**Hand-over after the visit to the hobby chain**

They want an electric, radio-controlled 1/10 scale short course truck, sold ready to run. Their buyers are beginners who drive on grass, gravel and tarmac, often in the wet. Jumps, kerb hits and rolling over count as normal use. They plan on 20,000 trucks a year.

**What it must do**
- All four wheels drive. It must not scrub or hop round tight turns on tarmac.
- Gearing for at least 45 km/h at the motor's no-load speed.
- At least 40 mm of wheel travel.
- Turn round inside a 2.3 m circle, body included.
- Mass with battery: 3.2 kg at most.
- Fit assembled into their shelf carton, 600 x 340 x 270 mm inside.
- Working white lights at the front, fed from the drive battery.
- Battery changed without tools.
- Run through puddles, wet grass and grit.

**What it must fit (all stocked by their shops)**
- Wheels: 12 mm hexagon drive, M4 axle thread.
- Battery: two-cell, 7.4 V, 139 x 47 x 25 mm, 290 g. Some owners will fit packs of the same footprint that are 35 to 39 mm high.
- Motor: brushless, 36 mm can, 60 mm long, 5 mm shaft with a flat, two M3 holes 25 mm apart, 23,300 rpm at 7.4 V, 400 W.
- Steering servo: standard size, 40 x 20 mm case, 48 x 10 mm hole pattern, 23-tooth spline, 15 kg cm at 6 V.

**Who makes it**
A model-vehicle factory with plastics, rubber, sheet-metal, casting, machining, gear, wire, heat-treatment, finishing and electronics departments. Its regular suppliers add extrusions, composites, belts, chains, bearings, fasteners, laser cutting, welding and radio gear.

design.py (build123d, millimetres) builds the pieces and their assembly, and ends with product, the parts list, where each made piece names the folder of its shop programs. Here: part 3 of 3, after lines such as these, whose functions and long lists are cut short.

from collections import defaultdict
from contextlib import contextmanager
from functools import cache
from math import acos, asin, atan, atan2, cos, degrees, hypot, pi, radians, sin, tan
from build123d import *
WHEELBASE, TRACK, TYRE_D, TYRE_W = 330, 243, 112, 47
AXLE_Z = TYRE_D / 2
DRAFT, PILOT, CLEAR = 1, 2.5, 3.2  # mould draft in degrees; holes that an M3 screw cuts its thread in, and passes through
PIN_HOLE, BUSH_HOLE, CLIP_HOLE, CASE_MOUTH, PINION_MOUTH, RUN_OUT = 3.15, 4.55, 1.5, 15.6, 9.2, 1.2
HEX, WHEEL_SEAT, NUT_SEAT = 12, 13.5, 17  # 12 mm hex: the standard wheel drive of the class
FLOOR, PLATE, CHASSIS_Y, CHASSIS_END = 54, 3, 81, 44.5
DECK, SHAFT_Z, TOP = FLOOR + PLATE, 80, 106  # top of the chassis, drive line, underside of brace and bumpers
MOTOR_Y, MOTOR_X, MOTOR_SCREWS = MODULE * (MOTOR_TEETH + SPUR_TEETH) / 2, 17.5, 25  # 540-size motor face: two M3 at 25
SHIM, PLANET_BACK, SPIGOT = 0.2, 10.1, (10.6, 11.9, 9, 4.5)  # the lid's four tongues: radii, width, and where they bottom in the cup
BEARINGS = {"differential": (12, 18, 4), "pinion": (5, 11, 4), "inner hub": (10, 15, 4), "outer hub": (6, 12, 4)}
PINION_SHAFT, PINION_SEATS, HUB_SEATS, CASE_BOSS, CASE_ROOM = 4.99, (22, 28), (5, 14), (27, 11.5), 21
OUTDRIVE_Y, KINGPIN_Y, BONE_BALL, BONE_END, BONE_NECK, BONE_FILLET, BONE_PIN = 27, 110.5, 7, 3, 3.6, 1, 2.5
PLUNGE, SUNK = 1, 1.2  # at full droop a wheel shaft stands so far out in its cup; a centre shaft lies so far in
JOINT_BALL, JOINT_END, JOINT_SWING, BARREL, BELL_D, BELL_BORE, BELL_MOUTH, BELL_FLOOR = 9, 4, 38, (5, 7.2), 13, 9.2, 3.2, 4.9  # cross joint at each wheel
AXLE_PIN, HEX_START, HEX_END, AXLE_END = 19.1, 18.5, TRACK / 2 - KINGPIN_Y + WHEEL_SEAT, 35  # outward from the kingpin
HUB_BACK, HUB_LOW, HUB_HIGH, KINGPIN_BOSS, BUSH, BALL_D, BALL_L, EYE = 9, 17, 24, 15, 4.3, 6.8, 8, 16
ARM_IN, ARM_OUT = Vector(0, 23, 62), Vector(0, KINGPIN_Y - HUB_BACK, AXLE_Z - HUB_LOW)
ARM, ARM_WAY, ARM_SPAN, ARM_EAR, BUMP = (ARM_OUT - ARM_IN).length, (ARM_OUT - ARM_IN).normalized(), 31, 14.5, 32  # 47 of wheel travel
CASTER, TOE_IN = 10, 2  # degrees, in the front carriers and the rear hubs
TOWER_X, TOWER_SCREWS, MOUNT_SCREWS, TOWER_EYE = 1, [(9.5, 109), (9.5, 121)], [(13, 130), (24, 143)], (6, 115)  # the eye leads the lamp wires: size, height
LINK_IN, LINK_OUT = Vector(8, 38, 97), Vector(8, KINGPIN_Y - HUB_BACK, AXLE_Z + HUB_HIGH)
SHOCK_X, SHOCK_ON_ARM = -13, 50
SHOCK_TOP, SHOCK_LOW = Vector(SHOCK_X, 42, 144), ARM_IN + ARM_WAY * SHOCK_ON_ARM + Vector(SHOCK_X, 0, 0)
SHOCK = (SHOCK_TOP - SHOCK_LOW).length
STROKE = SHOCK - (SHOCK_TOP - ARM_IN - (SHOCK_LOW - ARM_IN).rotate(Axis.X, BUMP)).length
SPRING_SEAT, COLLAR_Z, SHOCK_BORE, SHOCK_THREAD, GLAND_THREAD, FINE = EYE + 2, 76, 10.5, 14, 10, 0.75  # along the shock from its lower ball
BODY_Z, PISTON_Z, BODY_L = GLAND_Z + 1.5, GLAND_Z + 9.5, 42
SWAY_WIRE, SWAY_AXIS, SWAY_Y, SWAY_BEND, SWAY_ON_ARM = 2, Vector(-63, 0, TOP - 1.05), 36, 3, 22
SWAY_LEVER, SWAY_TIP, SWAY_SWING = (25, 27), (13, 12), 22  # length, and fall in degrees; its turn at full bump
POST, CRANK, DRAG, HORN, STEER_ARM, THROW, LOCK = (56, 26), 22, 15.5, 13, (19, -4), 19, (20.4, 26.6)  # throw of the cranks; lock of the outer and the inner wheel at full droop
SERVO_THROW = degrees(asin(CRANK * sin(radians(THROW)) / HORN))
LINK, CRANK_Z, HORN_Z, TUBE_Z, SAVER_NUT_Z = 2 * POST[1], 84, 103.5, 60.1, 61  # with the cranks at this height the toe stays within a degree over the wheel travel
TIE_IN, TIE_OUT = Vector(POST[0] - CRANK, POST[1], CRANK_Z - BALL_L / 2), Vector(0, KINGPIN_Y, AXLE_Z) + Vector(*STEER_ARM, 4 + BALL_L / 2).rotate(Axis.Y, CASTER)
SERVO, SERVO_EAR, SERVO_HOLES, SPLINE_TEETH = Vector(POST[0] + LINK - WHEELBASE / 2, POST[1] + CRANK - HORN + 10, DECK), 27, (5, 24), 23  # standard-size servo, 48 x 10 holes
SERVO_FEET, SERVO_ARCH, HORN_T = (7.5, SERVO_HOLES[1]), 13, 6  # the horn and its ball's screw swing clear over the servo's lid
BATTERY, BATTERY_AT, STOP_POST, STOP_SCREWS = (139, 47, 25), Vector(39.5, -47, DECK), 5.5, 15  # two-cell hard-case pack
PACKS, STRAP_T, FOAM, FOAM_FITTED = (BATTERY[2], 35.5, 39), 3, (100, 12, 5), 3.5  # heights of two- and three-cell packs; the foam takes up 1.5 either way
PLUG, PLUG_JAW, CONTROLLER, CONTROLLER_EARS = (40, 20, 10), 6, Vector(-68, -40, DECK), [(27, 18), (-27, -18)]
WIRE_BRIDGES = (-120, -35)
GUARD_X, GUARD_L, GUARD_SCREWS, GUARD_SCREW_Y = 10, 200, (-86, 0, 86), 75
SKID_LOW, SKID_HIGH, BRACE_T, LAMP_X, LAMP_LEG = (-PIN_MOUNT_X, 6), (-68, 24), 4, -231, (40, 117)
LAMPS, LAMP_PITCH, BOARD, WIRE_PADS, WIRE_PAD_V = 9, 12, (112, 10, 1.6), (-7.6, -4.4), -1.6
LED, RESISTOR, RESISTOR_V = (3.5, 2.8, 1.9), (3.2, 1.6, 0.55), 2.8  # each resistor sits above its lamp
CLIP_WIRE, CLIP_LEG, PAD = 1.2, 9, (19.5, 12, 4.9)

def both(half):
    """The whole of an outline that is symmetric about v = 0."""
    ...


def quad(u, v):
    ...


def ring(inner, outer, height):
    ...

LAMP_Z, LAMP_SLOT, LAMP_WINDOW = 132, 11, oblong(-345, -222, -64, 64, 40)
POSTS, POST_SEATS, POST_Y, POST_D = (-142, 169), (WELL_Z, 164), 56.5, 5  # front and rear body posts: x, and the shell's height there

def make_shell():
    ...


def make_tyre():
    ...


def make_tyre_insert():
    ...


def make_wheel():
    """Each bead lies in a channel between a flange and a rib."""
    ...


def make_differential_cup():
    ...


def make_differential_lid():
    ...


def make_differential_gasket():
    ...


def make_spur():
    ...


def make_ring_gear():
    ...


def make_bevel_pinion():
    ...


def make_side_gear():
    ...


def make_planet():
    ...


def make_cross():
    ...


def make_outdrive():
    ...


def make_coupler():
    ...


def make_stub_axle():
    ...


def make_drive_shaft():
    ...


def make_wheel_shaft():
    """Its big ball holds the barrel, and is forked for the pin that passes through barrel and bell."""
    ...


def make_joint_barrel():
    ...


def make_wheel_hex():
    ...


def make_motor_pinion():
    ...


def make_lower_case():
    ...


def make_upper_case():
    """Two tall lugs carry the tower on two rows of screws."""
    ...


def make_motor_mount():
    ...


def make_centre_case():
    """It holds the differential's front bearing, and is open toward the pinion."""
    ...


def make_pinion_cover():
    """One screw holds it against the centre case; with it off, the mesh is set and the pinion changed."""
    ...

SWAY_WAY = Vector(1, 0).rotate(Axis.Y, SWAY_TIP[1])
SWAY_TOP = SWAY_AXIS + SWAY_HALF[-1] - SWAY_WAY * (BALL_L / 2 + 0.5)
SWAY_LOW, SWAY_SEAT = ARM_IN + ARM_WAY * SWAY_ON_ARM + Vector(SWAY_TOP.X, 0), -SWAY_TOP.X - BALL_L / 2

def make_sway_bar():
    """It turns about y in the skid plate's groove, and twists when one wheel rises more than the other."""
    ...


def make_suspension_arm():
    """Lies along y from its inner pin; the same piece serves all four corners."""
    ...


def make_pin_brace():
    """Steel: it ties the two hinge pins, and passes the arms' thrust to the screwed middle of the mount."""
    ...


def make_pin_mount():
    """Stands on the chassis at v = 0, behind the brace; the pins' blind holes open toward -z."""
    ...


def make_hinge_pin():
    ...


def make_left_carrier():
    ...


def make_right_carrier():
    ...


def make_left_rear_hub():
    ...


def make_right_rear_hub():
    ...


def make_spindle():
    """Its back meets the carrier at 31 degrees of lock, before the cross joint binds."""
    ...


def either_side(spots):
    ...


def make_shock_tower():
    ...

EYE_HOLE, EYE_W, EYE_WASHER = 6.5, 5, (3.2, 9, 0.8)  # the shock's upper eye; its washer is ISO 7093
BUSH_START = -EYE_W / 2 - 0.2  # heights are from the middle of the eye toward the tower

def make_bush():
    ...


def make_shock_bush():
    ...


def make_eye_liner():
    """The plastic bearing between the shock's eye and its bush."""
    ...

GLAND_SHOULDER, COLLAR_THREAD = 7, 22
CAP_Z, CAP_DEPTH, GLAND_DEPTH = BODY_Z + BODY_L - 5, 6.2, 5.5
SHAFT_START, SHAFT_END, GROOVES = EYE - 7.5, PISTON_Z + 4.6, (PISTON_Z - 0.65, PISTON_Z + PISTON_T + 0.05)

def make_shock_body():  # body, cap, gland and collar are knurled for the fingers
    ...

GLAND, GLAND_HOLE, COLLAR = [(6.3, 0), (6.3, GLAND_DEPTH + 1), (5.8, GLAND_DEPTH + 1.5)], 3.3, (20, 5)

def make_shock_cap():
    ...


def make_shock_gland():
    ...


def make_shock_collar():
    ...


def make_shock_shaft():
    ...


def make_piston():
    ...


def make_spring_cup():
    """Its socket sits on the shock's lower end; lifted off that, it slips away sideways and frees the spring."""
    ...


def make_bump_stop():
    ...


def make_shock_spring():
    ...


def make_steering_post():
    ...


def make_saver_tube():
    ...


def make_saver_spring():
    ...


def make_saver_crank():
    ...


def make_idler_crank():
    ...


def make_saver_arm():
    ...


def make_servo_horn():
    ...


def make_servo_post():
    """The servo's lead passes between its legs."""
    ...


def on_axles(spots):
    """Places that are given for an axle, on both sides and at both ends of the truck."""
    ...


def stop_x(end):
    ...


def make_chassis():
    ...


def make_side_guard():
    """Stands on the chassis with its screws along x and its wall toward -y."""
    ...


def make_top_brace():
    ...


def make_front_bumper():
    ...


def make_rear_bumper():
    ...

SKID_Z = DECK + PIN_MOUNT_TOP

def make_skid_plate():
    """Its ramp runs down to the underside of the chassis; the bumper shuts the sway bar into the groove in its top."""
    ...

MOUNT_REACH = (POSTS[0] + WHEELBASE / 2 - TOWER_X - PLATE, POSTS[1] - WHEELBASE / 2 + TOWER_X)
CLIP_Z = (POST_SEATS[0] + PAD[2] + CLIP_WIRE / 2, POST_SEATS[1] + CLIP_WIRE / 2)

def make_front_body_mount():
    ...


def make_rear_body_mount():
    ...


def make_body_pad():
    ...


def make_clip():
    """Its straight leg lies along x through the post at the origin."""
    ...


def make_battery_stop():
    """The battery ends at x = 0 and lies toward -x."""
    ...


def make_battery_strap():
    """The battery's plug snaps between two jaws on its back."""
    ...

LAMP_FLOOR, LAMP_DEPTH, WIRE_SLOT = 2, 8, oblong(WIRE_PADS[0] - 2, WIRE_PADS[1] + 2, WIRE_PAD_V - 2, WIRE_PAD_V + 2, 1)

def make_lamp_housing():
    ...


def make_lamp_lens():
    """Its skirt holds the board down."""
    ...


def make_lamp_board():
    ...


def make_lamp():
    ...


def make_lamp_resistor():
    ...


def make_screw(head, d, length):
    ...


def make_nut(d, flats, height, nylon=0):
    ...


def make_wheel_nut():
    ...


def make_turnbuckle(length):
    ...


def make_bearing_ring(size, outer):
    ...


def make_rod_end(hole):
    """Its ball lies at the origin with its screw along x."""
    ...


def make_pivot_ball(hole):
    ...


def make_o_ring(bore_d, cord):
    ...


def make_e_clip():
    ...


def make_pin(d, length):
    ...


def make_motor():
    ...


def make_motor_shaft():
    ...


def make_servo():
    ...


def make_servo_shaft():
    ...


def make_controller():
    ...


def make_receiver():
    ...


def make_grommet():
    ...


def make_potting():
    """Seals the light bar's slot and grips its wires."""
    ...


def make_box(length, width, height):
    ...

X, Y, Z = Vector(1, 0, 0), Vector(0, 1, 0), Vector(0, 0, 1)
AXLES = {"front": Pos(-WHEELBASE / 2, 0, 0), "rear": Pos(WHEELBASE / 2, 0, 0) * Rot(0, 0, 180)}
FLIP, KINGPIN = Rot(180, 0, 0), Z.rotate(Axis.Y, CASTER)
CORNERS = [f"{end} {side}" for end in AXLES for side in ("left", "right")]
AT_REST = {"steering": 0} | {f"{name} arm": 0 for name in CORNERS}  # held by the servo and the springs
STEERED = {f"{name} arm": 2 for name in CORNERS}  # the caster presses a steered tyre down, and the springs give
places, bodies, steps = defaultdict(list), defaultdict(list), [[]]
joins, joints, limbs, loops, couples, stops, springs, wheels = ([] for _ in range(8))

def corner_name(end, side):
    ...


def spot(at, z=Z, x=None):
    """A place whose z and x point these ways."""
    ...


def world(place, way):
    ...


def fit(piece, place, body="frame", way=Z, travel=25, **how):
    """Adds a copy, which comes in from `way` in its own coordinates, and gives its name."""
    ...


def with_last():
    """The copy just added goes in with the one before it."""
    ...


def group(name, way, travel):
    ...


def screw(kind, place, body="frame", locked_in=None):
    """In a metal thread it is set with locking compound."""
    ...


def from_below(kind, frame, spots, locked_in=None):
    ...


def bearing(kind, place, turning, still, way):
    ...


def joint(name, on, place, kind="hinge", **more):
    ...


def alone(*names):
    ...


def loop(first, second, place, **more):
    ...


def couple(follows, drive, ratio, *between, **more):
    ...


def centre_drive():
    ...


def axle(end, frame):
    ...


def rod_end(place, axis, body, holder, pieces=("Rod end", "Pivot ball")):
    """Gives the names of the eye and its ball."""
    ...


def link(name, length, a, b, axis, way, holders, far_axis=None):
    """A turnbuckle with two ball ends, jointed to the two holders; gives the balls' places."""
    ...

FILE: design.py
def corner(name, frame, side):
    to = lambda p: (frame * Pos(p.X, side * p.Y, p.Z)).position
    inboard, out, (end, hand) = world(frame, X), world(frame, Y * side), name.split()
    arm, upright_, wheel, front = f"{name} arm", f"{name} hub", f"{name} wheel", end == "front"
    inner, centre = to(Vector(0, OUTDRIVE_Y + PLUNGE, SHAFT_Z)), to(Vector(0, KINGPIN_Y, AXLE_Z))
    axis = out if front else out.rotate(Axis.Z, TOE_IN * out.Y)
    hub, turning = spot(centre, axis, Z.cross(axis)), f"{name} spindle" if front else upright_
    with group(upright_, out, 40):
        if front:
            fit("Spindle", spot(centre, out, KINGPIN.cross(-Y)), turning)
        else:
            fit(f"{hand.capitalize()} rear hub", hub, turning)
        for kind, z, way in zip(("inner hub", "outer hub"), HUB_SEATS, (-Z, Z)):
            bearing(kind, hub * Pos(0, 0, z), wheel, turning, way)
        joint(wheel, turning, spot(centre, axis * -out.Y))
        cross_joint(name, hub, inner, out, inboard)
        fit("Pin 2x10", hub * spot((0, 0, AXLE_PIN), X), wheel, travel=12)
        fit("Wheel hex", hub, wheel)
        if front:
            fit(f"{hand.capitalize()} carrier", hub, upright_, path=[out * -9, Z * 4.5, (inner - centre) * 1.1])
            for way in (KINGPIN, -KINGPIN):
                fit("Bush", spot(centre + way * KINGPIN_BOSS, way), turning, travel=8)
                screw("Button screw M3x12", spot(centre + way * (KINGPIN_BOSS + BUSH + 0.8), way), turning)
            joint(turning, upright_, spot(centre, KINGPIN), range=sorted([side * LOCK[0], -side * LOCK[1]]), after=STEERED)
    screw("Cap screw M3x35", spot(to(ARM_OUT) + inboard * ARM_EAR, inboard), arm)
    fit("Locknut M3", spot(to(ARM_OUT) - inboard * ARM_EAR, -inboard), arm)
    lift = out.cross(Z)
    joint(arm, "frame", spot(to(ARM_IN), lift), range=[0, BUMP], after=alone(arm), holds_by="load")
    joint(upright_, arm, spot(to(ARM_OUT), lift), range=[-BUMP, 0])
    balls = link(f"{name} link", 48, to(LINK_IN), to(LINK_OUT), inboard, inboard, ("frame", upright_))
    screw("Button machine screw M3x16", balls[0] * Pos(0, 0, BALL_L / 2))
    fit("Locknut M3", balls[0] * Pos(0, 0, -BALL_L / 2 - PLATE) * FLIP, travel=8)
    screw("Button screw M3x16", balls[1] * Pos(0, 0, BALL_L / 2), upright_)
    shock(name, spot(to(SHOCK_LOW), to(SHOCK_TOP) - to(SHOCK_LOW), inboard), lift)
    wheels.append((name, hub * Pos(0, 0, TRACK / 2 - KINGPIN_Y)))

def cross_joint(name, hub, inner, out, across):
    """The wheel shaft is pinned into the stub axle, and plunges in the differential's cup."""
    centre, wheel, cross, body = hub.position, f"{name} wheel", f"{name} barrel", f"{name} shaft"
    barrel_way = Z.cross(centre - inner)
    place = spot(inner, centre - inner, barrel_way)
    with group(f"{name} axle", world(hub, -Z), 50):
        fit("Stub axle", hub, wheel)
        with group(body, world(hub, -Z), 15):
            shaft = fit("Wheel shaft", place, body)
            drive_pin = fit("Pin 2.5x12", place * spot((0, 0, 0), X), body, travel=14)
            barrel_ = fit("Joint barrel", spot(centre, barrel_way, Z), cross, travel=10)
        joins.extend([[drive_pin, shaft, "press"], [fit("Pin 2.5x12", spot(centre), cross, travel=14), barrel_, "press"]])
    joint(cross, wheel, spot(centre), range=[-JOINT_SWING, JOINT_SWING])
    joint(body, cross, spot(centre, barrel_way), range=[-JOINT_SWING, JOINT_SWING])
    loop(f"{name} output", body, spot(inner, across), type="slot", along=out)
    cup = next(copy for copy in bodies[f"{name} output"] if copy.startswith("Outdrive"))
    couple(wheel, f"{name} output", 1, drive_pin, cup)


def sway_bar(end, frame):
    """One lever turns the bar in its groove; the other turns against it as the wire twists."""
    body, inboard, tip, lows = f"{end} sway bar", world(frame, X), world(frame, SWAY_WAY), {}
    joint(body, "frame", frame * spot(SWAY_AXIS, -Y), range=[0, SWAY_SWING])
    with group(body, Z, 60):
        bar = fit("Sway bar", frame * Pos(SWAY_AXIS), body)
        for side, lever in ((-1, body), (1, f"{end} sway lever")):
            arm, drop = (f"{corner_name(end, side)} {part}" for part in ("arm", "drop link"))
            low, top = ((frame * Pos(p.X, side * p.Y, p.Z)).position for p in (SWAY_LOW, SWAY_TOP))
            with group(drop, tip, 9):
                fit("Turnbuckle M3x20", spot((low + top) / 2, top - low), drop)
                rod_end(spot(low, top - low, inboard), inboard, drop, arm)
                ball = rod_end(spot(top, low - top, inboard), tip, drop, body, ("Wire end", "Wire ball"))[1]
            joins.append([ball, bar, "glue"])
            joint(drop, arm, spot(low, top - low), "ball", range=[-35, 35])
            loop(drop, lever, spot(top, tip), type="ball")
            lows[arm] = low
    for arm, low in lows.items():
        screw("Button screw M3x16", spot(low - inboard * BALL_L / 2, -inboard), arm)
    root = SWAY_BEND - SWAY_Y
    limbs.append({"name": lever, "of": bar, "box": [(-2, root, -20), (40, SWAY_Y + 2, 2)], "at": (frame * Pos(SWAY_AXIS + Y * root)).position, "axis": world(frame, -Y),
                  "range": [-SWAY_SWING, SWAY_SWING], "with": [ball]})


def shock(name, place, lift):
    """z runs from the lower ball to the upper eye."""
    tube, shaft, up = f"{name} shock", f"{name} piston", lambda z: place * Pos(0, 0, z)
    top, low = up(SHOCK) * spot((0, 0, 0), X), place * spot((0, 0, 0), X)
    with group(tube, Z + Z.cross(lift) * 0.2, 40):
        body = fit("Shock body", up(BODY_Z), tube)
        fit("O-ring 3x1.5", up(BODY_Z + 0.85), tube, -Z)
        gland = fit("Shock gland", up(BODY_Z + GLAND_DEPTH) * FLIP, tube)
        with group(f"{name} collar", world(place, Z), 20):
            fit("Shock collar", up(COLLAR_Z), tube)
            fit("O-ring 14x1", up(COLLAR_Z + COLLAR[1] / 2), tube)
        with group(shaft, world(place, Z), 80):
            stem = fit("Shock shaft", place, shaft)
            fit("E-clip", up(GROOVES[0] + 0.05), shaft, -X, 8)
            piston = fit("Piston", up(PISTON_Z), shaft)
            fit("E-clip", up(GROOVES[1]), shaft, -X, 8)
        fit("O-ring 10x1.5", up(BODY_Z + BODY_L + RUN_OUT / 2), tube)
        fit("Shock oil", up(BODY_Z + BODY_L - 3), tube, in_place="poured")
        fit("Shock cap", up(CAP_Z), tube)
        rubber = fit("Bump stop", up(SPRING_SEAT), shaft, -Z)
        spring = fit("Shock spring", up(SPRING_SEAT), shaft, -Z, 70)
        fit("Spring cup", up(EYE), shaft, -Z)
        joins.append([rod_end(place, world(place, X), shaft, f"{name} arm", ("Shock end", "Shock ball"))[0], stem, "glue"])  # locking compound
        fit("Eye liner", top, tube, travel=10)
        fit("Shock bush", top, travel=16)
    fit("Eye washer", top * Pos(0, 0, BUSH_START) * FLIP, travel=8)
    screw("Button machine screw M3x25", top * Pos(0, 0, BUSH_START - EYE_WASHER[2]) * FLIP)
    fit("Locknut M3", top * Pos(0, 0, TOWER_X + PLATE - SHOCK_X), path=[world(top, Z) * 10, Z * 30])
    screw("Button screw M3x20", low * Pos(0, 0, -BALL_L / 2 - 3.8) * FLIP, f"{name} arm")
    joint(tube, "frame", spot(top.position, lift), range=[-1, 8])
    joint(shaft, tube, place, "slide", range=[0, STROKE])
    loop(shaft, f"{name} arm", low)
    stops.extend([{"joint": f"{name} arm", "at": 0, "between": [piston, body]}, {"joint": f"{name} arm", "at": BUMP, "between": [rubber, gland]}])
    springs.append({"copy": spring, "from": [shaft, up(SPRING_SEAT).position], "to": [tube, up(COLLAR_Z).position]})


def steering():
    front = AXLES["front"]
    left, right = (front * Pos(POST[0], side * POST[1]) for side in (-1, 1))
    horn = right * Pos(LINK, CRANK - HORN)
    for place in (left, right):
        from_below("Countersunk machine screw M3x8", place, [(0, 0)], fit("Steering post", place))
    for name, side in (("left", -1), ("right", 1)):
        a, b = ((front * Pos(p.X, side * p.Y, p.Z)).position for p in (TIE_IN, TIE_OUT))
        with group(f"{name} crank", Z, 50):
            if name == "left":
                fit("Idler crank", left, "left crank")
            else:  # the servo saver: its vee rides apart against the spring at about 0.75 N m, a third of the servo's stall torque at this crank; arm and crank move as one
                fit("Saver tube", right, "right crank")
                fit("Saver arm", right, "right crank", -Z, 45)
                fit("Saver crank", right, "right crank", -Z, 40)
                fit("Saver spring", right * Pos(0, 0, SAVER_NUT_Z + 4), "right crank", -Z)
                fit("Thin nut M8", right * Pos(0, 0, SAVER_NUT_Z), "right crank", -Z)
            joint(f"{name} crank", "frame", front * Pos(POST[0], side * POST[1], CRANK_Z), range=[-THROW, THROW], after=STEERED)
            balls = link(f"{name} tie rod", 66, a, b, Z, -Z, (f"{name} crank", f"front {name} spindle"), KINGPIN)
            screw("Button screw M3x16", balls[0] * Pos(0, 0, -BALL_L / 2) * FLIP, f"{name} crank")
        screw("Button screw M3x16", balls[1] * Pos(0, 0, BALL_L / 2), f"front {name} spindle")
    with group("servo", Z, 60):
        servo = fit("Servo", Pos(SERVO)), fit("Servo shaft", horn, "steering")
        with_last()
        for side in (-1, 1):
            fit("Servo post", Pos(SERVO + Y * side * SERVO_HOLES[1]), way=Y * side, travel=10)
        for x, y in quad(*SERVO_HOLES):
            screw("Button screw M3x10", Pos(SERVO) * Pos(x, y, SERVO_EAR + 2.5))
    from_below("Countersunk screw M3x10", Pos(SERVO.X, SERVO.Y), quad(*SERVO_FEET))
    fit("Servo horn", horn, "steering")
    screw("Button machine screw M3x8", horn * Pos(0, 0, HORN_Z), "steering", servo[1])
    joint("steering", "frame", horn * Pos(0, 0, HORN_Z), range=[-SERVO_THROW, SERVO_THROW], after=STEERED, holds_by=servo)  # the throw is set at the transmitter
    for name, start, way, pivots in (("drag link", left * Pos(-DRAG, 0, CRANK_Z + 8), Y, ("left crank", "right crank")), ("servo link", right * Pos(0, CRANK, HORN_Z), X, ("right crank", "steering"))):
        a = start.position + Z * BALL_L / 2
        for ball, body in zip(link(name, 35, a, a + way * LINK, Z, Z, pivots), pivots):
            screw("Button screw M3x14" if body == "steering" else "Button screw M3x16", ball * Pos(0, 0, BALL_L / 2), body)


def clip(place, post):
    joins.append([fit("Clip", place, way=X, travel=14), post, "snap"])


def fittings():
    for side in (-1, 1):
        guard = Pos(GUARD_X, side * GUARD_SCREW_Y) * Rot(0, 0, 90 + 90 * side)
        fit("Side guard", guard * Pos(0, 0, DECK))
        from_below("Countersunk screw M3x10", guard, [(x, 0) for x in GUARD_SCREWS])
    fit("Speed controller", Pos(CONTROLLER), travel=60)
    from_below("Countersunk machine screw M3x12", Pos(CONTROLLER.X, CONTROLLER.Y), CONTROLLER_EARS)
    for x, y in CONTROLLER_EARS:
        fit("Locknut M3", Pos(CONTROLLER) * Pos(x, y, 3))
    joins.append([fit("Receiver", Pos(RECEIVER), travel=60), "Chassis-1", "glue"])  # on foam tape; it is waterproof and needs no box
    ends = [Pos(stop_x(end), BATTERY_AT.Y) * Rot(0, 0, 90 - 90 * end) for end in (-1, 1)]
    for place in ends:
        fit("Battery stop", place * Pos(0, 0, DECK), travel=60)
        from_below("Countersunk screw M3x10", place, both([(3.5, STOP_SCREWS)]))
    fit("Top brace", Pos(0, 0, TOP))
    for x, y in on_axles([CASE_BOSS]):
        screw("Button screw M3x12", Pos(x, y, TOP + BRACE_T))
    for k, (x, y) in enumerate(on_axles([POST])[:2], 1):
        screw("Button machine screw M3x8", Pos(x, y, TOP + BRACE_T), locked_in=f"Steering post-{k}")
    for (end, frame), face, way in zip(AXLES.items(), (TOWER_X + PLATE, TOWER_X), (1, -1)):
        fit("Skid plate", frame, way=-X)
        for x, y in both([SKID_LOW]):
            screw("Button screw M3x10", frame * Pos(x, y, SKID_Z + 3))
        mount = frame * spot((face, 0, 0), -X * way, -Y * way)
        fit(f"{end.capitalize()} body mount", mount * Pos(0, 0, -MOUNT_REACH[way < 0]), travel=40, way=Y)
        for u, v in either_side(MOUNT_SCREWS):
            screw("Button screw M3x12", mount * Pos(u, v, PLATE))
        sway_bar(end, frame)
        fit(f"{end.capitalize()} bumper", frame * Pos(0, 0, TOP))
        for x, y in both([(-CASE_BOSS[0], CASE_BOSS[1]), SKID_HIGH]):
            screw("Button screw M3x12", frame * Pos(x, y, TOP + BRACE_T))
    with group("light bar", -X, 20):
        housing = fit("Lamp housing", LAMP)
        with group("lit board", -X, 20):
            board = fit("Lamp board", LAMP * Pos(0, 0, LAMP_FLOOR))
            for k in range(LAMPS):
                for piece, v in (("Lamp", 0), ("Lamp resistor", RESISTOR_V)):
                    place = LAMP * Pos((k - (LAMPS - 1) / 2) * LAMP_PITCH, v, LAMP_FLOOR + BOARD[2])
                    joins.append([fit(piece, place, travel=10), board, "glue"])  # soldered
        joins.append([fit("Lamp lens", LAMP), housing, "glue"])
        joins.append([fit("Potting", LAMP, in_place="poured"), housing, "glue"])
    for u in (-LAMP_LEG[0], LAMP_LEG[0]):
        screw("Button screw M3x10", LAMP * Pos(u, LAMP_LEG[1] - LAMP_Z, 3))
    for name, place in wheels:
        body = f"{name} wheel"
        with group(body, world(place, Z), 50):
            rim = fit("Wheel", place, body)
            with group(f"{name} tyre", world(place, Z), 50):
                tyre = fit("Tyre", place, body)
                fit("Tyre insert", place, body, travel=50)
        fit("Wheel nut", place * Pos(0, 0, NUT_SEAT), body)
        joins.append([tyre, rim, "glue"])
    fit("Battery", Pos(BATTERY_AT), travel=80)
    with group("strap", Z, 30):
        strap = fit("Battery strap", Pos(STRAP_AT))
        joins.append([fit("Strap foam", Pos(STRAP_AT - Z * FOAM[2]), way=-Z), strap, "glue"])
    for k, place in enumerate(ends, 1):
        clip(place * Pos(STOP_POST, 0, STRAP_AT.Z + STRAP_T + CLIP_WIRE / 2) * Rot(0, 0, -90), f"Battery stop-{k}")
    joins.append([fit("Battery plug", Pos(PLUG_AT)), strap, "snap"])
    with group("body", Z, 150):
        shell = fit("Shell", Pos())
        for side in (-1, 1):
            joins.append([fit("Body pad", Pos(POSTS[0], side * POST_Y, POST_SEATS[0])), shell, "glue"])  # on adhesive tape
    for side in (-1, 1):
        for x, z, end in zip(POSTS, CLIP_Z, AXLES):
            clip(spot((x, side * POST_Y, z), -Z * side, Y * side), f"{end.capitalize()} body mount-1")


RECEIVER, LAMP, STRAP_AT = Vector(-21, 59.5, DECK), spot((LAMP_X, 0, LAMP_Z), -X, -Y), BATTERY_AT + Z * (BATTERY[2] + FOAM_FITTED)
PLUG_AT = STRAP_AT + Z * STRAP_T


def wiring():
    """Each lead as its diameter, its colour and the places that it runs through, with its way there."""
    controller, battery, receiver = CONTROLLER + Z * 27, BATTERY_AT + Vector(BATTERY[0] / 2 - 6, 0, BATTERY[2]), RECEIVER + Z * 13
    terminals = Vector(MOTOR_X + 54.5, MOTOR_Y, SHAFT_Z + 21)
    pole = lambda end, side: PLUG_AT + Vector(end * PLUG[0] / 2, 5 * side, PLUG[2] / 2)
    bridges = lambda y: [Vector(x, y, TOP + 4.5) for x in WIRE_BRIDGES]
    leads = []
    for colour, k in (("red", -1), ("black", 1)):
        leads += [(3.5, colour, (battery + Y * 17 * k, Z), (battery + Vector(-18, 12 * k, 22), -X), (pole(1, k), -X)),
                  (3.5, colour, (pole(-1, k), -X), (controller + Vector(40, 15 + 4 * k, 30), -X), (controller + Vector(18, 17 + 4 * k, 0), -Z))]
    leads += [(3.5, "black", (controller + Vector(-4 - 6 * k, 22, 0), Z), (Vector(0, 5 * k, 126), X + Y * 0.3), (terminals + Y * 6 * k, -Z)) for k in (-1, 0, 1)]
    for colour, k in (("black", -1.3), ("red", 0), ("white", 1.3)):  # minus, 6 V and signal
        leads += [(1.2, colour, (controller + Vector(6 + k, 14, 0), Z), (Vector(-58, k - 9, 118), X + Y), (bridges(k - 2)[1], X), (Vector(-14, k + 10, 119), Y), (receiver + Vector(10, -k, 0), -Z)),
                  (1.2, colour, (SERVO + Vector(k, -24, 5.5), -Y), (SERVO + Vector(14, k - 31, 5.5), X), (SERVO + Vector(26 - k, -8, 22), Y), (receiver + Vector(4, k, 0), -Z))]
    for colour, u, k in zip(("red", "black"), WIRE_PADS, (0.6, -0.6)):
        leads.append((1, colour, (receiver + Vector(-2, -u / 2, 0), Z), (Vector(k - 20, 14, 118), -Y), *((at, -X) for at in bridges(k + 2)[::-1]),
                      (Vector(TOWER_X - WHEELBASE / 2, k, TOWER_EYE[1]), -X), ((LAMP * Pos(u, WIRE_PAD_V, LAMP_FLOOR)).position, -X)))
    return [{"d": d, "finish": f"{colour} rubber", "through": [["frame", at, way] for at, way in through]} for d, colour, *through in leads]


def truck():
    fit("Chassis", Pos(0, 0, FLOOR))
    centre_drive()
    for end, frame in AXLES.items():
        axle(end, frame)
    steering()
    fittings()


def copies(piece, shape):
    return [place * shape for place in places[piece]]


def made(material, finish, *names):
    return {name: {"folder": name.lower().replace(" ", "_"), "material": material, "finish": finish} for name in names}


def thread(male, d, pitch, start, end):
    return {"male": male, "d": d, "pitch": pitch, "from": (0, 0, start) if isinstance(start, (int, float)) else start, "to": (0, 0, end) if isinstance(end, (int, float)) else end}


def bought_screw(name):
    """Screws that go into a moulding form their own thread; the others are plain metric ones."""
    head, *_, size = name.split()
    d, length = map(float, size[1:].split("x"))
    if "machine" in name or head in ("Cap", "Set"):
        return {"bought": {"Button": "ISO7380", "Countersunk": "ISO10642", "Cap": "ISO4762", "Set": "ISO4026"}[head] + " " + size, "finish": "blackened steel"}
    return {"bought": f"thread-forming {head.lower()} head screw {size}", "material": "bolt steel 23MnB4", "finish": "blackened steel",
            "threads": [thread(True, d, -0.5 if d == 3 else -0.45, -0.62 * d * (head == "Countersunk"), -length)]}


def bought_turnbuckle(name):
    """Its two ends form a right-hand and a left-hand thread in the rod ends, so that a spanner on its hexagon sets toe or camber."""
    half = int(name.rpartition("x")[2]) / 2
    return {"bought": f"left- and right-hand {name.lower().replace('m3', 'M3')} with hexagon", "material": "bolt steel 23MnB4", "finish": "blackened steel",
            "threads": [thread(True, 3, -0.5, end * (half - 8.5), end * half) for end in (-1, 1)]}


def unit(bought, material, finish, grams, *names):
    return {name: {"bought": bought, "material": material, "finish": finish, "grams": share} for name, share in zip(names, grams)}


if __name__ == "__main__":
    truck()
    assembly = Compound(children=[
        *copies("Shell", make_shell()),  # Shell
        *copies("Tyre", make_tyre()),  # Tyre
        *copies("Tyre insert", make_tyre_insert()),  # Tyre insert
        *copies("Wheel", make_wheel()),  # Wheel
        *copies("Chassis", make_chassis()),  # Chassis
        *copies("Shock tower", make_shock_tower()),  # Shock tower
        *copies("Motor mount", make_motor_mount()),  # Motor mount
        *copies("Differential cup", make_differential_cup()),  # Differential cup
        *copies("Differential lid", make_differential_lid()),  # Differential lid
        *copies("Lower case", make_lower_case()),  # Lower case
        *copies("Upper case", make_upper_case()),  # Upper case
        *copies("Centre case", make_centre_case()),  # Centre case
        *copies("Pinion cover", make_pinion_cover()),  # Pinion cover
        *copies("Suspension arm", make_suspension_arm()),  # Suspension arm
        *copies("Pin mount", make_pin_mount()),  # Pin mount
        *copies("Pin brace", make_pin_brace()),  # Pin brace
        *copies("Left carrier", make_left_carrier()),  # Left carrier
        *copies("Right carrier", make_right_carrier()),  # Right carrier
        *copies("Spindle", make_spindle()),  # Spindle
        *copies("Left rear hub", make_left_rear_hub()),  # Left rear hub
        *copies("Right rear hub", make_right_rear_hub()),  # Right rear hub
        *copies("Saver crank", make_saver_crank()),  # Saver crank
        *copies("Idler crank", make_idler_crank()),  # Idler crank
        *copies("Saver arm", make_saver_arm()),  # Saver arm
        *copies("Servo horn", make_servo_horn()),  # Servo horn
        *copies("Servo post", make_servo_post()),  # Servo post
        *copies("Top brace", make_top_brace()),  # Top brace
        *copies("Battery stop", make_battery_stop()),  # Battery stop
        *copies("Battery strap", make_battery_strap()),  # Battery strap
        *copies("Front body mount", make_front_body_mount()),  # Front body mount
        *copies("Rear body mount", make_rear_body_mount()),  # Rear body mount
        *copies("Side guard", make_side_guard()),  # Side guard
        *copies("Front bumper", make_front_bumper()),  # Front bumper
        *copies("Rear bumper", make_rear_bumper()),  # Rear bumper

        *copies("Skid plate", make_skid_plate()),  # Skid plate
        *copies("Body pad", make_body_pad()),  # Body pad
        *copies("Spring cup", make_spring_cup()),  # Spring cup

        *copies("Spur", make_spur()),  # Spur
        *copies("Piston", make_piston()),  # Piston
        *copies("Eye liner", make_eye_liner()),  # Eye liner
        *copies("Bump stop", make_bump_stop()),  # Bump stop
        *copies("Differential gasket", make_differential_gasket()),  # Differential gasket
        *copies("Ring gear", make_ring_gear()),  # Ring gear
        *copies("Bevel pinion", make_bevel_pinion()),  # Bevel pinion
        *copies("Side gear", make_side_gear()),  # Side gear
        *copies("Planet", make_planet()),  # Planet
        *copies("Cross", make_cross()),  # Cross
        *copies("Motor pinion", make_motor_pinion()),  # Motor pinion
        *copies("Outdrive", make_outdrive()),  # Outdrive
        *copies("Coupler", make_coupler()),  # Coupler
        *copies("Stub axle", make_stub_axle()),  # Stub axle
        *copies("Drive shaft", make_drive_shaft()),  # Drive shaft
        *copies("Wheel shaft", make_wheel_shaft()),  # Wheel shaft
        *copies("Joint barrel", make_joint_barrel()),  # Joint barrel
        *copies("Wheel hex", make_wheel_hex()),  # Wheel hex
        *copies("Shock body", make_shock_body()),  # Shock body
        *copies("Shock cap", make_shock_cap()),  # Shock cap
        *copies("Shock gland", make_shock_gland()),  # Shock gland
        *copies("Shock collar", make_shock_collar()),  # Shock collar
        *copies("Shock bush", make_shock_bush()),  # Shock bush
        *copies("Saver tube", make_saver_tube()),  # Saver tube
        *copies("Shock shaft", make_shock_shaft()),  # Shock shaft
        *copies("Steering post", make_steering_post()),  # Steering post
        *copies("Bush", make_bush()),  # Bush
        *copies("Sway bar", make_sway_bar()),  # Sway bar
        *copies("Hinge pin", make_hinge_pin()),  # Hinge pin
        *copies("Shock spring", make_shock_spring()),  # Shock spring
        *copies("Saver spring", make_saver_spring()),  # Saver spring
        *copies("Clip", make_clip()),  # Clip
        *copies("Lamp housing", make_lamp_housing()),  # Lamp housing
        *copies("Lamp lens", make_lamp_lens()),  # Lamp lens
        *copies("Lamp board", make_lamp_board()),  # Lamp board
        *copies("Lamp", make_lamp()),  # Lamp
        *copies("Lamp resistor", make_lamp_resistor()),  # Lamp resistor
        *copies("Button screw M3x10", make_screw("button", 3, 10)),  # Button screw M3x10
        *copies("Button screw M3x12", make_screw("button", 3, 12)),  # Button screw M3x12
        *copies("Button screw M3x14", make_screw("button", 3, 14)),  # Button screw M3x14
        *copies("Button screw M3x16", make_screw("button", 3, 16)),  # Button screw M3x16
        *copies("Button screw M3x20", make_screw("button", 3, 20)),  # Button screw M3x20
        *copies("Countersunk screw M2.5x12", make_screw("countersunk", 2.5, 12)),  # Countersunk screw M2.5x12
        *copies("Countersunk screw M3x10", make_screw("countersunk", 3, 10)),  # Countersunk screw M3x10
        *copies("Countersunk screw M3x35", make_screw("countersunk", 3, 35)),  # Countersunk screw M3x35
        *copies("Button machine screw M3x8", make_screw("button", 3, 8)),  # Button machine screw M3x8
        *copies("Button machine screw M3x16", make_screw("button", 3, 16)),  # Button machine screw M3x16
        *copies("Button machine screw M3x25", make_screw("button", 3, 25)),  # Button machine screw M3x25
        *copies("Countersunk machine screw M3x8", make_screw("countersunk", 3, 8)),  # Countersunk machine screw M3x8
        *copies("Countersunk machine screw M3x12", make_screw("countersunk", 3, 12)),  # Countersunk machine screw M3x12
        *copies("Cap screw M3x10", make_screw("cap", 3, 10)),  # Cap screw M3x10
        *copies("Cap screw M3x35", make_screw("cap", 3, 35)),  # Cap screw M3x35
        *copies("Set screw M3x4", make_screw("set", 3, 4)),  # Set screw M3x4
        *copies("Turnbuckle M3x20", make_turnbuckle(20)),  # Turnbuckle M3x20
        *copies("Turnbuckle M3x35", make_turnbuckle(35)),  # Turnbuckle M3x35
        *copies("Turnbuckle M3x48", make_turnbuckle(48)),  # Turnbuckle M3x48
        *copies("Turnbuckle M3x66", make_turnbuckle(66)),  # Turnbuckle M3x66
        *copies("Rod end", make_rod_end(PILOT)),  # Rod end
        *copies("Wire end", make_rod_end(PILOT)),  # Wire end
        *copies("Shock end", make_rod_end(3)),  # Shock end
        *copies("Pivot ball", make_pivot_ball(3.1)),  # Pivot ball
        *copies("Wire ball", make_pivot_ball(SWAY_WIRE + 0.05)),  # Wire ball
        *copies("Shock ball", make_pivot_ball(3.1)),  # Shock ball
        *copies("Locknut M3", make_nut(3, 5.5, 2.4, 1.6)),  # Locknut M3
        *copies("Wheel nut", make_wheel_nut()),  # Wheel nut
        *copies("Washer M3", ring(3.2, 7, 0.5)),  # Washer M3
        *copies("Eye washer", ring(*EYE_WASHER)),  # Eye washer
        *copies("Side shim", ring(5.1, 10, SHIM)),  # Side shim
        *copies("Planet shim", ring(2.6, 6, SHIM)),  # Planet shim
        *copies("Thin nut M8", make_nut(8, 13, 4)),  # Thin nut M8
        *copies("E-clip", make_e_clip()),  # E-clip
        *copies("O-ring 5x1", make_o_ring(5, 1)),  # O-ring 5x1
        *copies("O-ring 3x1.5", make_o_ring(3, 1.5)),  # O-ring 3x1.5
        *copies("O-ring 10x1.5", make_o_ring(10, 1.5)),  # O-ring 10x1.5
        *copies("O-ring 14x1", make_o_ring(14, 1)),  # O-ring 14x1
        *copies("Pin 2x8", make_pin(2, 8)),  # Pin 2x8
        *copies("Pin 2x10", make_pin(2, 10)),  # Pin 2x10
        *copies("Pin 2.5x12", make_pin(BONE_PIN, 12)),  # Pin 2.5x12
        *copies("Differential bearing inner ring", make_bearing_ring(BEARINGS["differential"], False)),  # Differential bearing inner ring
        *copies("Differential bearing outer ring", make_bearing_ring(BEARINGS["differential"], True)),  # Differential bearing outer ring
        *copies("Pinion bearing inner ring", make_bearing_ring(BEARINGS["pinion"], False)),  # Pinion bearing inner ring
        *copies("Pinion bearing outer ring", make_bearing_ring(BEARINGS["pinion"], True)),  # Pinion bearing outer ring
        *copies("Inner hub bearing inner ring", make_bearing_ring(BEARINGS["inner hub"], False)),  # Inner hub bearing inner ring
        *copies("Inner hub bearing outer ring", make_bearing_ring(BEARINGS["inner hub"], True)),  # Inner hub bearing outer ring
        *copies("Outer hub bearing inner ring", make_bearing_ring(BEARINGS["outer hub"], False)),  # Outer hub bearing inner ring
        *copies("Outer hub bearing outer ring", make_bearing_ring(BEARINGS["outer hub"], True)),  # Outer hub bearing outer ring
        *copies("Motor", make_motor()),  # Motor
        *copies("Motor shaft", make_motor_shaft()),  # Motor shaft
        *copies("Servo", make_servo()),  # Servo
        *copies("Servo shaft", make_servo_shaft()),  # Servo shaft
        *copies("Speed controller", make_controller()),  # Speed controller
        *copies("Receiver", make_receiver()),  # Receiver
        *copies("Battery", make_box(*BATTERY)),  # Battery
        *copies("Battery plug", make_box(*PLUG)),  # Battery plug
        *copies("Strap foam", make_box(*FOAM)),  # Strap foam
        *copies("Shock oil", ring(3.4, SHOCK_BORE, 3)),  # Shock oil
        *copies("Differential oil", ring(19.2, 20, 1.5)),  # Differential oil
        *copies("Grommet", make_grommet()),  # Grommet
        *copies("Potting", make_potting()),  # Potting
    ])

    pieces = {
        **made("PC", "white paint", "Shell"),
        **made("rubber NR", "black rubber", "Tyre"),
        **made("foam", "grey foam", "Tyre insert"),
        **made("PA6", "#7d8085 plastic", "Wheel"),
        **made("aluminium 5052-H32", "aluminium", "Chassis", "Shock tower"),
        **made("aluminium A380", "aluminium", "Motor mount"),
        **made("PA6-GF30", "black plastic", "Differential cup", "Differential lid", "Lower case", "Upper case", "Centre case", "Pinion cover", "Suspension arm", "Pin mount",
               "Left carrier", "Right carrier", "Spindle", "Left rear hub", "Right rear hub", "Saver crank", "Idler crank", "Saver arm", "Servo horn", "Servo post", "Top brace",
               "Battery stop", "Battery strap", "Front body mount", "Rear body mount"),
        **made("PA6", "black plastic", "Side guard", "Front bumper", "Rear bumper", "Skid plate", "Body pad", "Spring cup"),
        **made("acetal (POM)", "white plastic", "Spur", "Piston", "Eye liner"),
        **made("rubber NBR", "black rubber", "Differential gasket", "Bump stop"),
        **made("case-hardening steel 16MnCr5", "blackened steel", "Ring gear", "Bevel pinion", "Side gear", "Planet", "Cross"),
        **made("alloy steel 42CrMo4", "blackened steel", "Motor pinion", "Outdrive", "Coupler", "Stub axle", "Drive shaft", "Wheel shaft"),
        **made("aluminium 6061-T6", "aluminium", "Wheel hex", "Shock body", "Shock cap", "Shock gland", "Shock collar", "Shock bush", "Saver tube"),
        **made("stainless steel 303", "stainless steel", "Shock shaft", "Steering post", "Bush"),
        **made("steel C45", "zinc steel", "Pin brace"),
        **made("hardened shaft steel", "blackened steel", "Hinge pin", "Joint barrel"),
        **made("spring steel", "blackened steel", "Shock spring", "Saver spring"),
        **made("stainless spring steel 301", "stainless steel", "Clip", "Sway bar"),
        **made("PC", "black plastic", "Lamp housing"),
        **made("PC", "clear", "Lamp lens"),
        **made("FR4", "white plastic", "Lamp board"),
        **{name: bought_screw(name) for name in places if "screw" in name},
        "Locknut M3": {"bought": "ISO10511 M3"}, "Washer M3": {"bought": "ISO7089 M3"}, "E-clip": {"bought": "DIN6799 2.3"},
        **{name: {"bought": bought, "material": "cold-heading steel C10C", "finish": "zinc steel"} for name, bought in
           (("Wheel nut", "serrated flange locknut M4"), ("Thin nut M8", "fine-pitch thin nut M8x1, ISO 8675"), ("Eye washer", "large washer M3, ISO 7093"))},
        **{name: {"bought": f"shim washer {size}", "material": "spring steel", "finish": "steel"} for name, size in (("Side shim", "5x10x0.2"), ("Planet shim", "2.6x6x0.2"))},
        **{name: bought_turnbuckle(name) for name in places if "Turnbuckle" in name},
        **{f"O-ring {size}": {"bought": f"ORING {size}", "material": "rubber NBR"} for size in ("5x1", "3x1.5", "10x1.5", "14x1")},
        **{f"Pin {size}": {"bought": f"hardened dowel pin {size}", "material": "bearing steel 100Cr6", "finish": "steel"} for size in ("2x8", "2x10", "2.5x12")},
        **{f"{kind.capitalize()} bearing {part} ring": {"bought": "sealed ball bearing {}x{}x{}".format(*size), "material": "bearing steel 100Cr6", "finish": "steel"}
           for kind, size in BEARINGS.items() for part in ("inner", "outer")},
        **{name: {"bought": bought, "material": material, "finish": finish}
           for eye, ball, bought in (("Rod end", "Pivot ball", "ball link M3"), ("Wire end", "Wire ball", "ball link for 2 mm wire"), ("Shock end", "Shock ball", "tapped shock end M3"))
           for name, material, finish in ((eye, "PA6", "black plastic"), (ball, "stainless steel 303", "stainless steel"))},
        **unit("brushless motor 3660, 7.4 V 400 W, 23300 rpm", "aluminium 6061-T6", "dark grey paint", (215, 4), "Motor", "Motor shaft"),
        **unit("waterproof steering servo 6 V, 15 kg cm, 23-tooth spline", "PA6", "black plastic", (52, 1), "Servo", "Servo shaft"),
        **unit("waterproof brushless speed controller 60 A for two and three cells, with fan, switch, overload and low-voltage cut-off and 6 V output", "PA6", "black plastic", (90,), "Speed controller"),
        **unit("waterproof radio receiver 2.4 GHz, 6 V, six channels, with aerial, bought as a paired set with its hand transmitter", "ABS", "dark grey plastic", (10,), "Receiver"),
        **unit("hard-case lithium polymer battery 7.4 V 5000 mAh", "ABS", "dark grey plastic", (290,), "Battery"),  # charged off the truck; the controller's cut-offs guard it
        **unit("keyed two-pole plug and socket, 5 mm contacts, 120 A", "PA6", "#1f5fbf plastic", (14,), "Battery plug"),
        **unit("cable grommet for a 6 mm hole in 3 mm plate", "rubber EPDM", "black rubber", (0.2,), "Grommet"),
        **unit("self-adhesive foam strip", "foam", "grey foam", (0.5,), "Strap foam"),
        **{name: {"bought": f"silicone oil, {fill}", "material": "silicone", "finish": "clear"}
           for name, fill in (("Shock oil", "35 weight, 2.4 ml"), ("Differential oil", "10000 cSt, 2 ml"))},
        **unit("polyurethane potting compound", "TPU", "black rubber", (0.1,), "Potting"),
        **unit("white surface-mount LED 3.5 x 2.8 mm, 20 mA", "PA6", "white plastic", (0.03,), "Lamp"),
        **unit("surface-mount resistor 150 ohm, size 1206, 0.25 W", "FR4", "black plastic", (0.01,), "Lamp resistor"),
    }
    pieces["Clip"]["flexible"] = pieces["Sway bar"]["flexible"] = True
    for name, threads in {
        "Motor": [thread(False, 3, 0.5, (0, v, 0), (0, v, 7)) for v in (-MOTOR_SCREWS / 2, MOTOR_SCREWS / 2)],
        "Servo shaft": [thread(False, 3, 0.5, HORN_Z - 3, HORN_Z - 10)],
        "Shock end": [thread(False, 3, 0.5, EYE, 7.5)],
        "Wheel nut": [thread(False, 4, 0.7, 0, 3.8)],
        "Thin nut M8": [thread(False, 8, 1, 0, 4)],
        "Saver tube": [thread(True, 8, 1, TUBE_Z, SAVER_NUT_Z + 9)],
        "Shock shaft": [thread(True, 3, 0.5, SHAFT_START, EYE + 0.5)],
        "Shock body": [thread(True, GLAND_THREAD, FINE, RUN_OUT, GLAND_SHOULDER - RUN_OUT), thread(True, SHOCK_THREAD, FINE, COLLAR_THREAD, BODY_L)],
        "Shock cap": [thread(False, SHOCK_THREAD, FINE, 0, CAP_DEPTH - RUN_OUT)],
        "Shock gland": [thread(False, GLAND_THREAD, FINE, 0, GLAND_DEPTH - RUN_OUT)],
        "Shock collar": [thread(False, SHOCK_THREAD, FINE, 0, COLLAR[1])],
    }.items():
        pieces[name]["threads"] = threads

    product = {
        "name": "Radio-controlled 1/10 short course truck", "yearly": 20000, "pieces": pieces,
        "bodies": bodies, "joins": joins, "joints": joints, "limbs": limbs, "loops": loops, "couples": couples, "stops": stops, "springs": springs, "cables": wiring(), "order": steps[0],
        "rolls": {"along": [-1, 0, 0], "wheels": [[f"{name} wheel", f"Tyre-{k}"] for k, (name, _) in enumerate(wheels, 1)], "driven_by": "rear left wheel"},
        "show": [{"light": True, "seconds": 0.4}, *({"move": STEERED | {"steering": k * int(SERVO_THROW)}, "seconds": 0.6} for k in (1, -1)), {"move": AT_REST, "seconds": 0.4},
                 {"move": AT_REST | {"motor": 1700}, "seconds": 1.5, "steady": True},
                 *({"move": AT_REST | {f"{name} arm": k * BUMP for name in CORNERS}, "seconds": 0.4} for k in (1, 0)),
                 {"move": AT_REST | {"motor": 3400}, "seconds": 1.5, "steady": True}],
        "spec": {"size": [540, 300, 238], "grams": 3170, "volts": 7.4, "watts": 400, "mates": [["Stub axle-1", "M4"]]},
    }
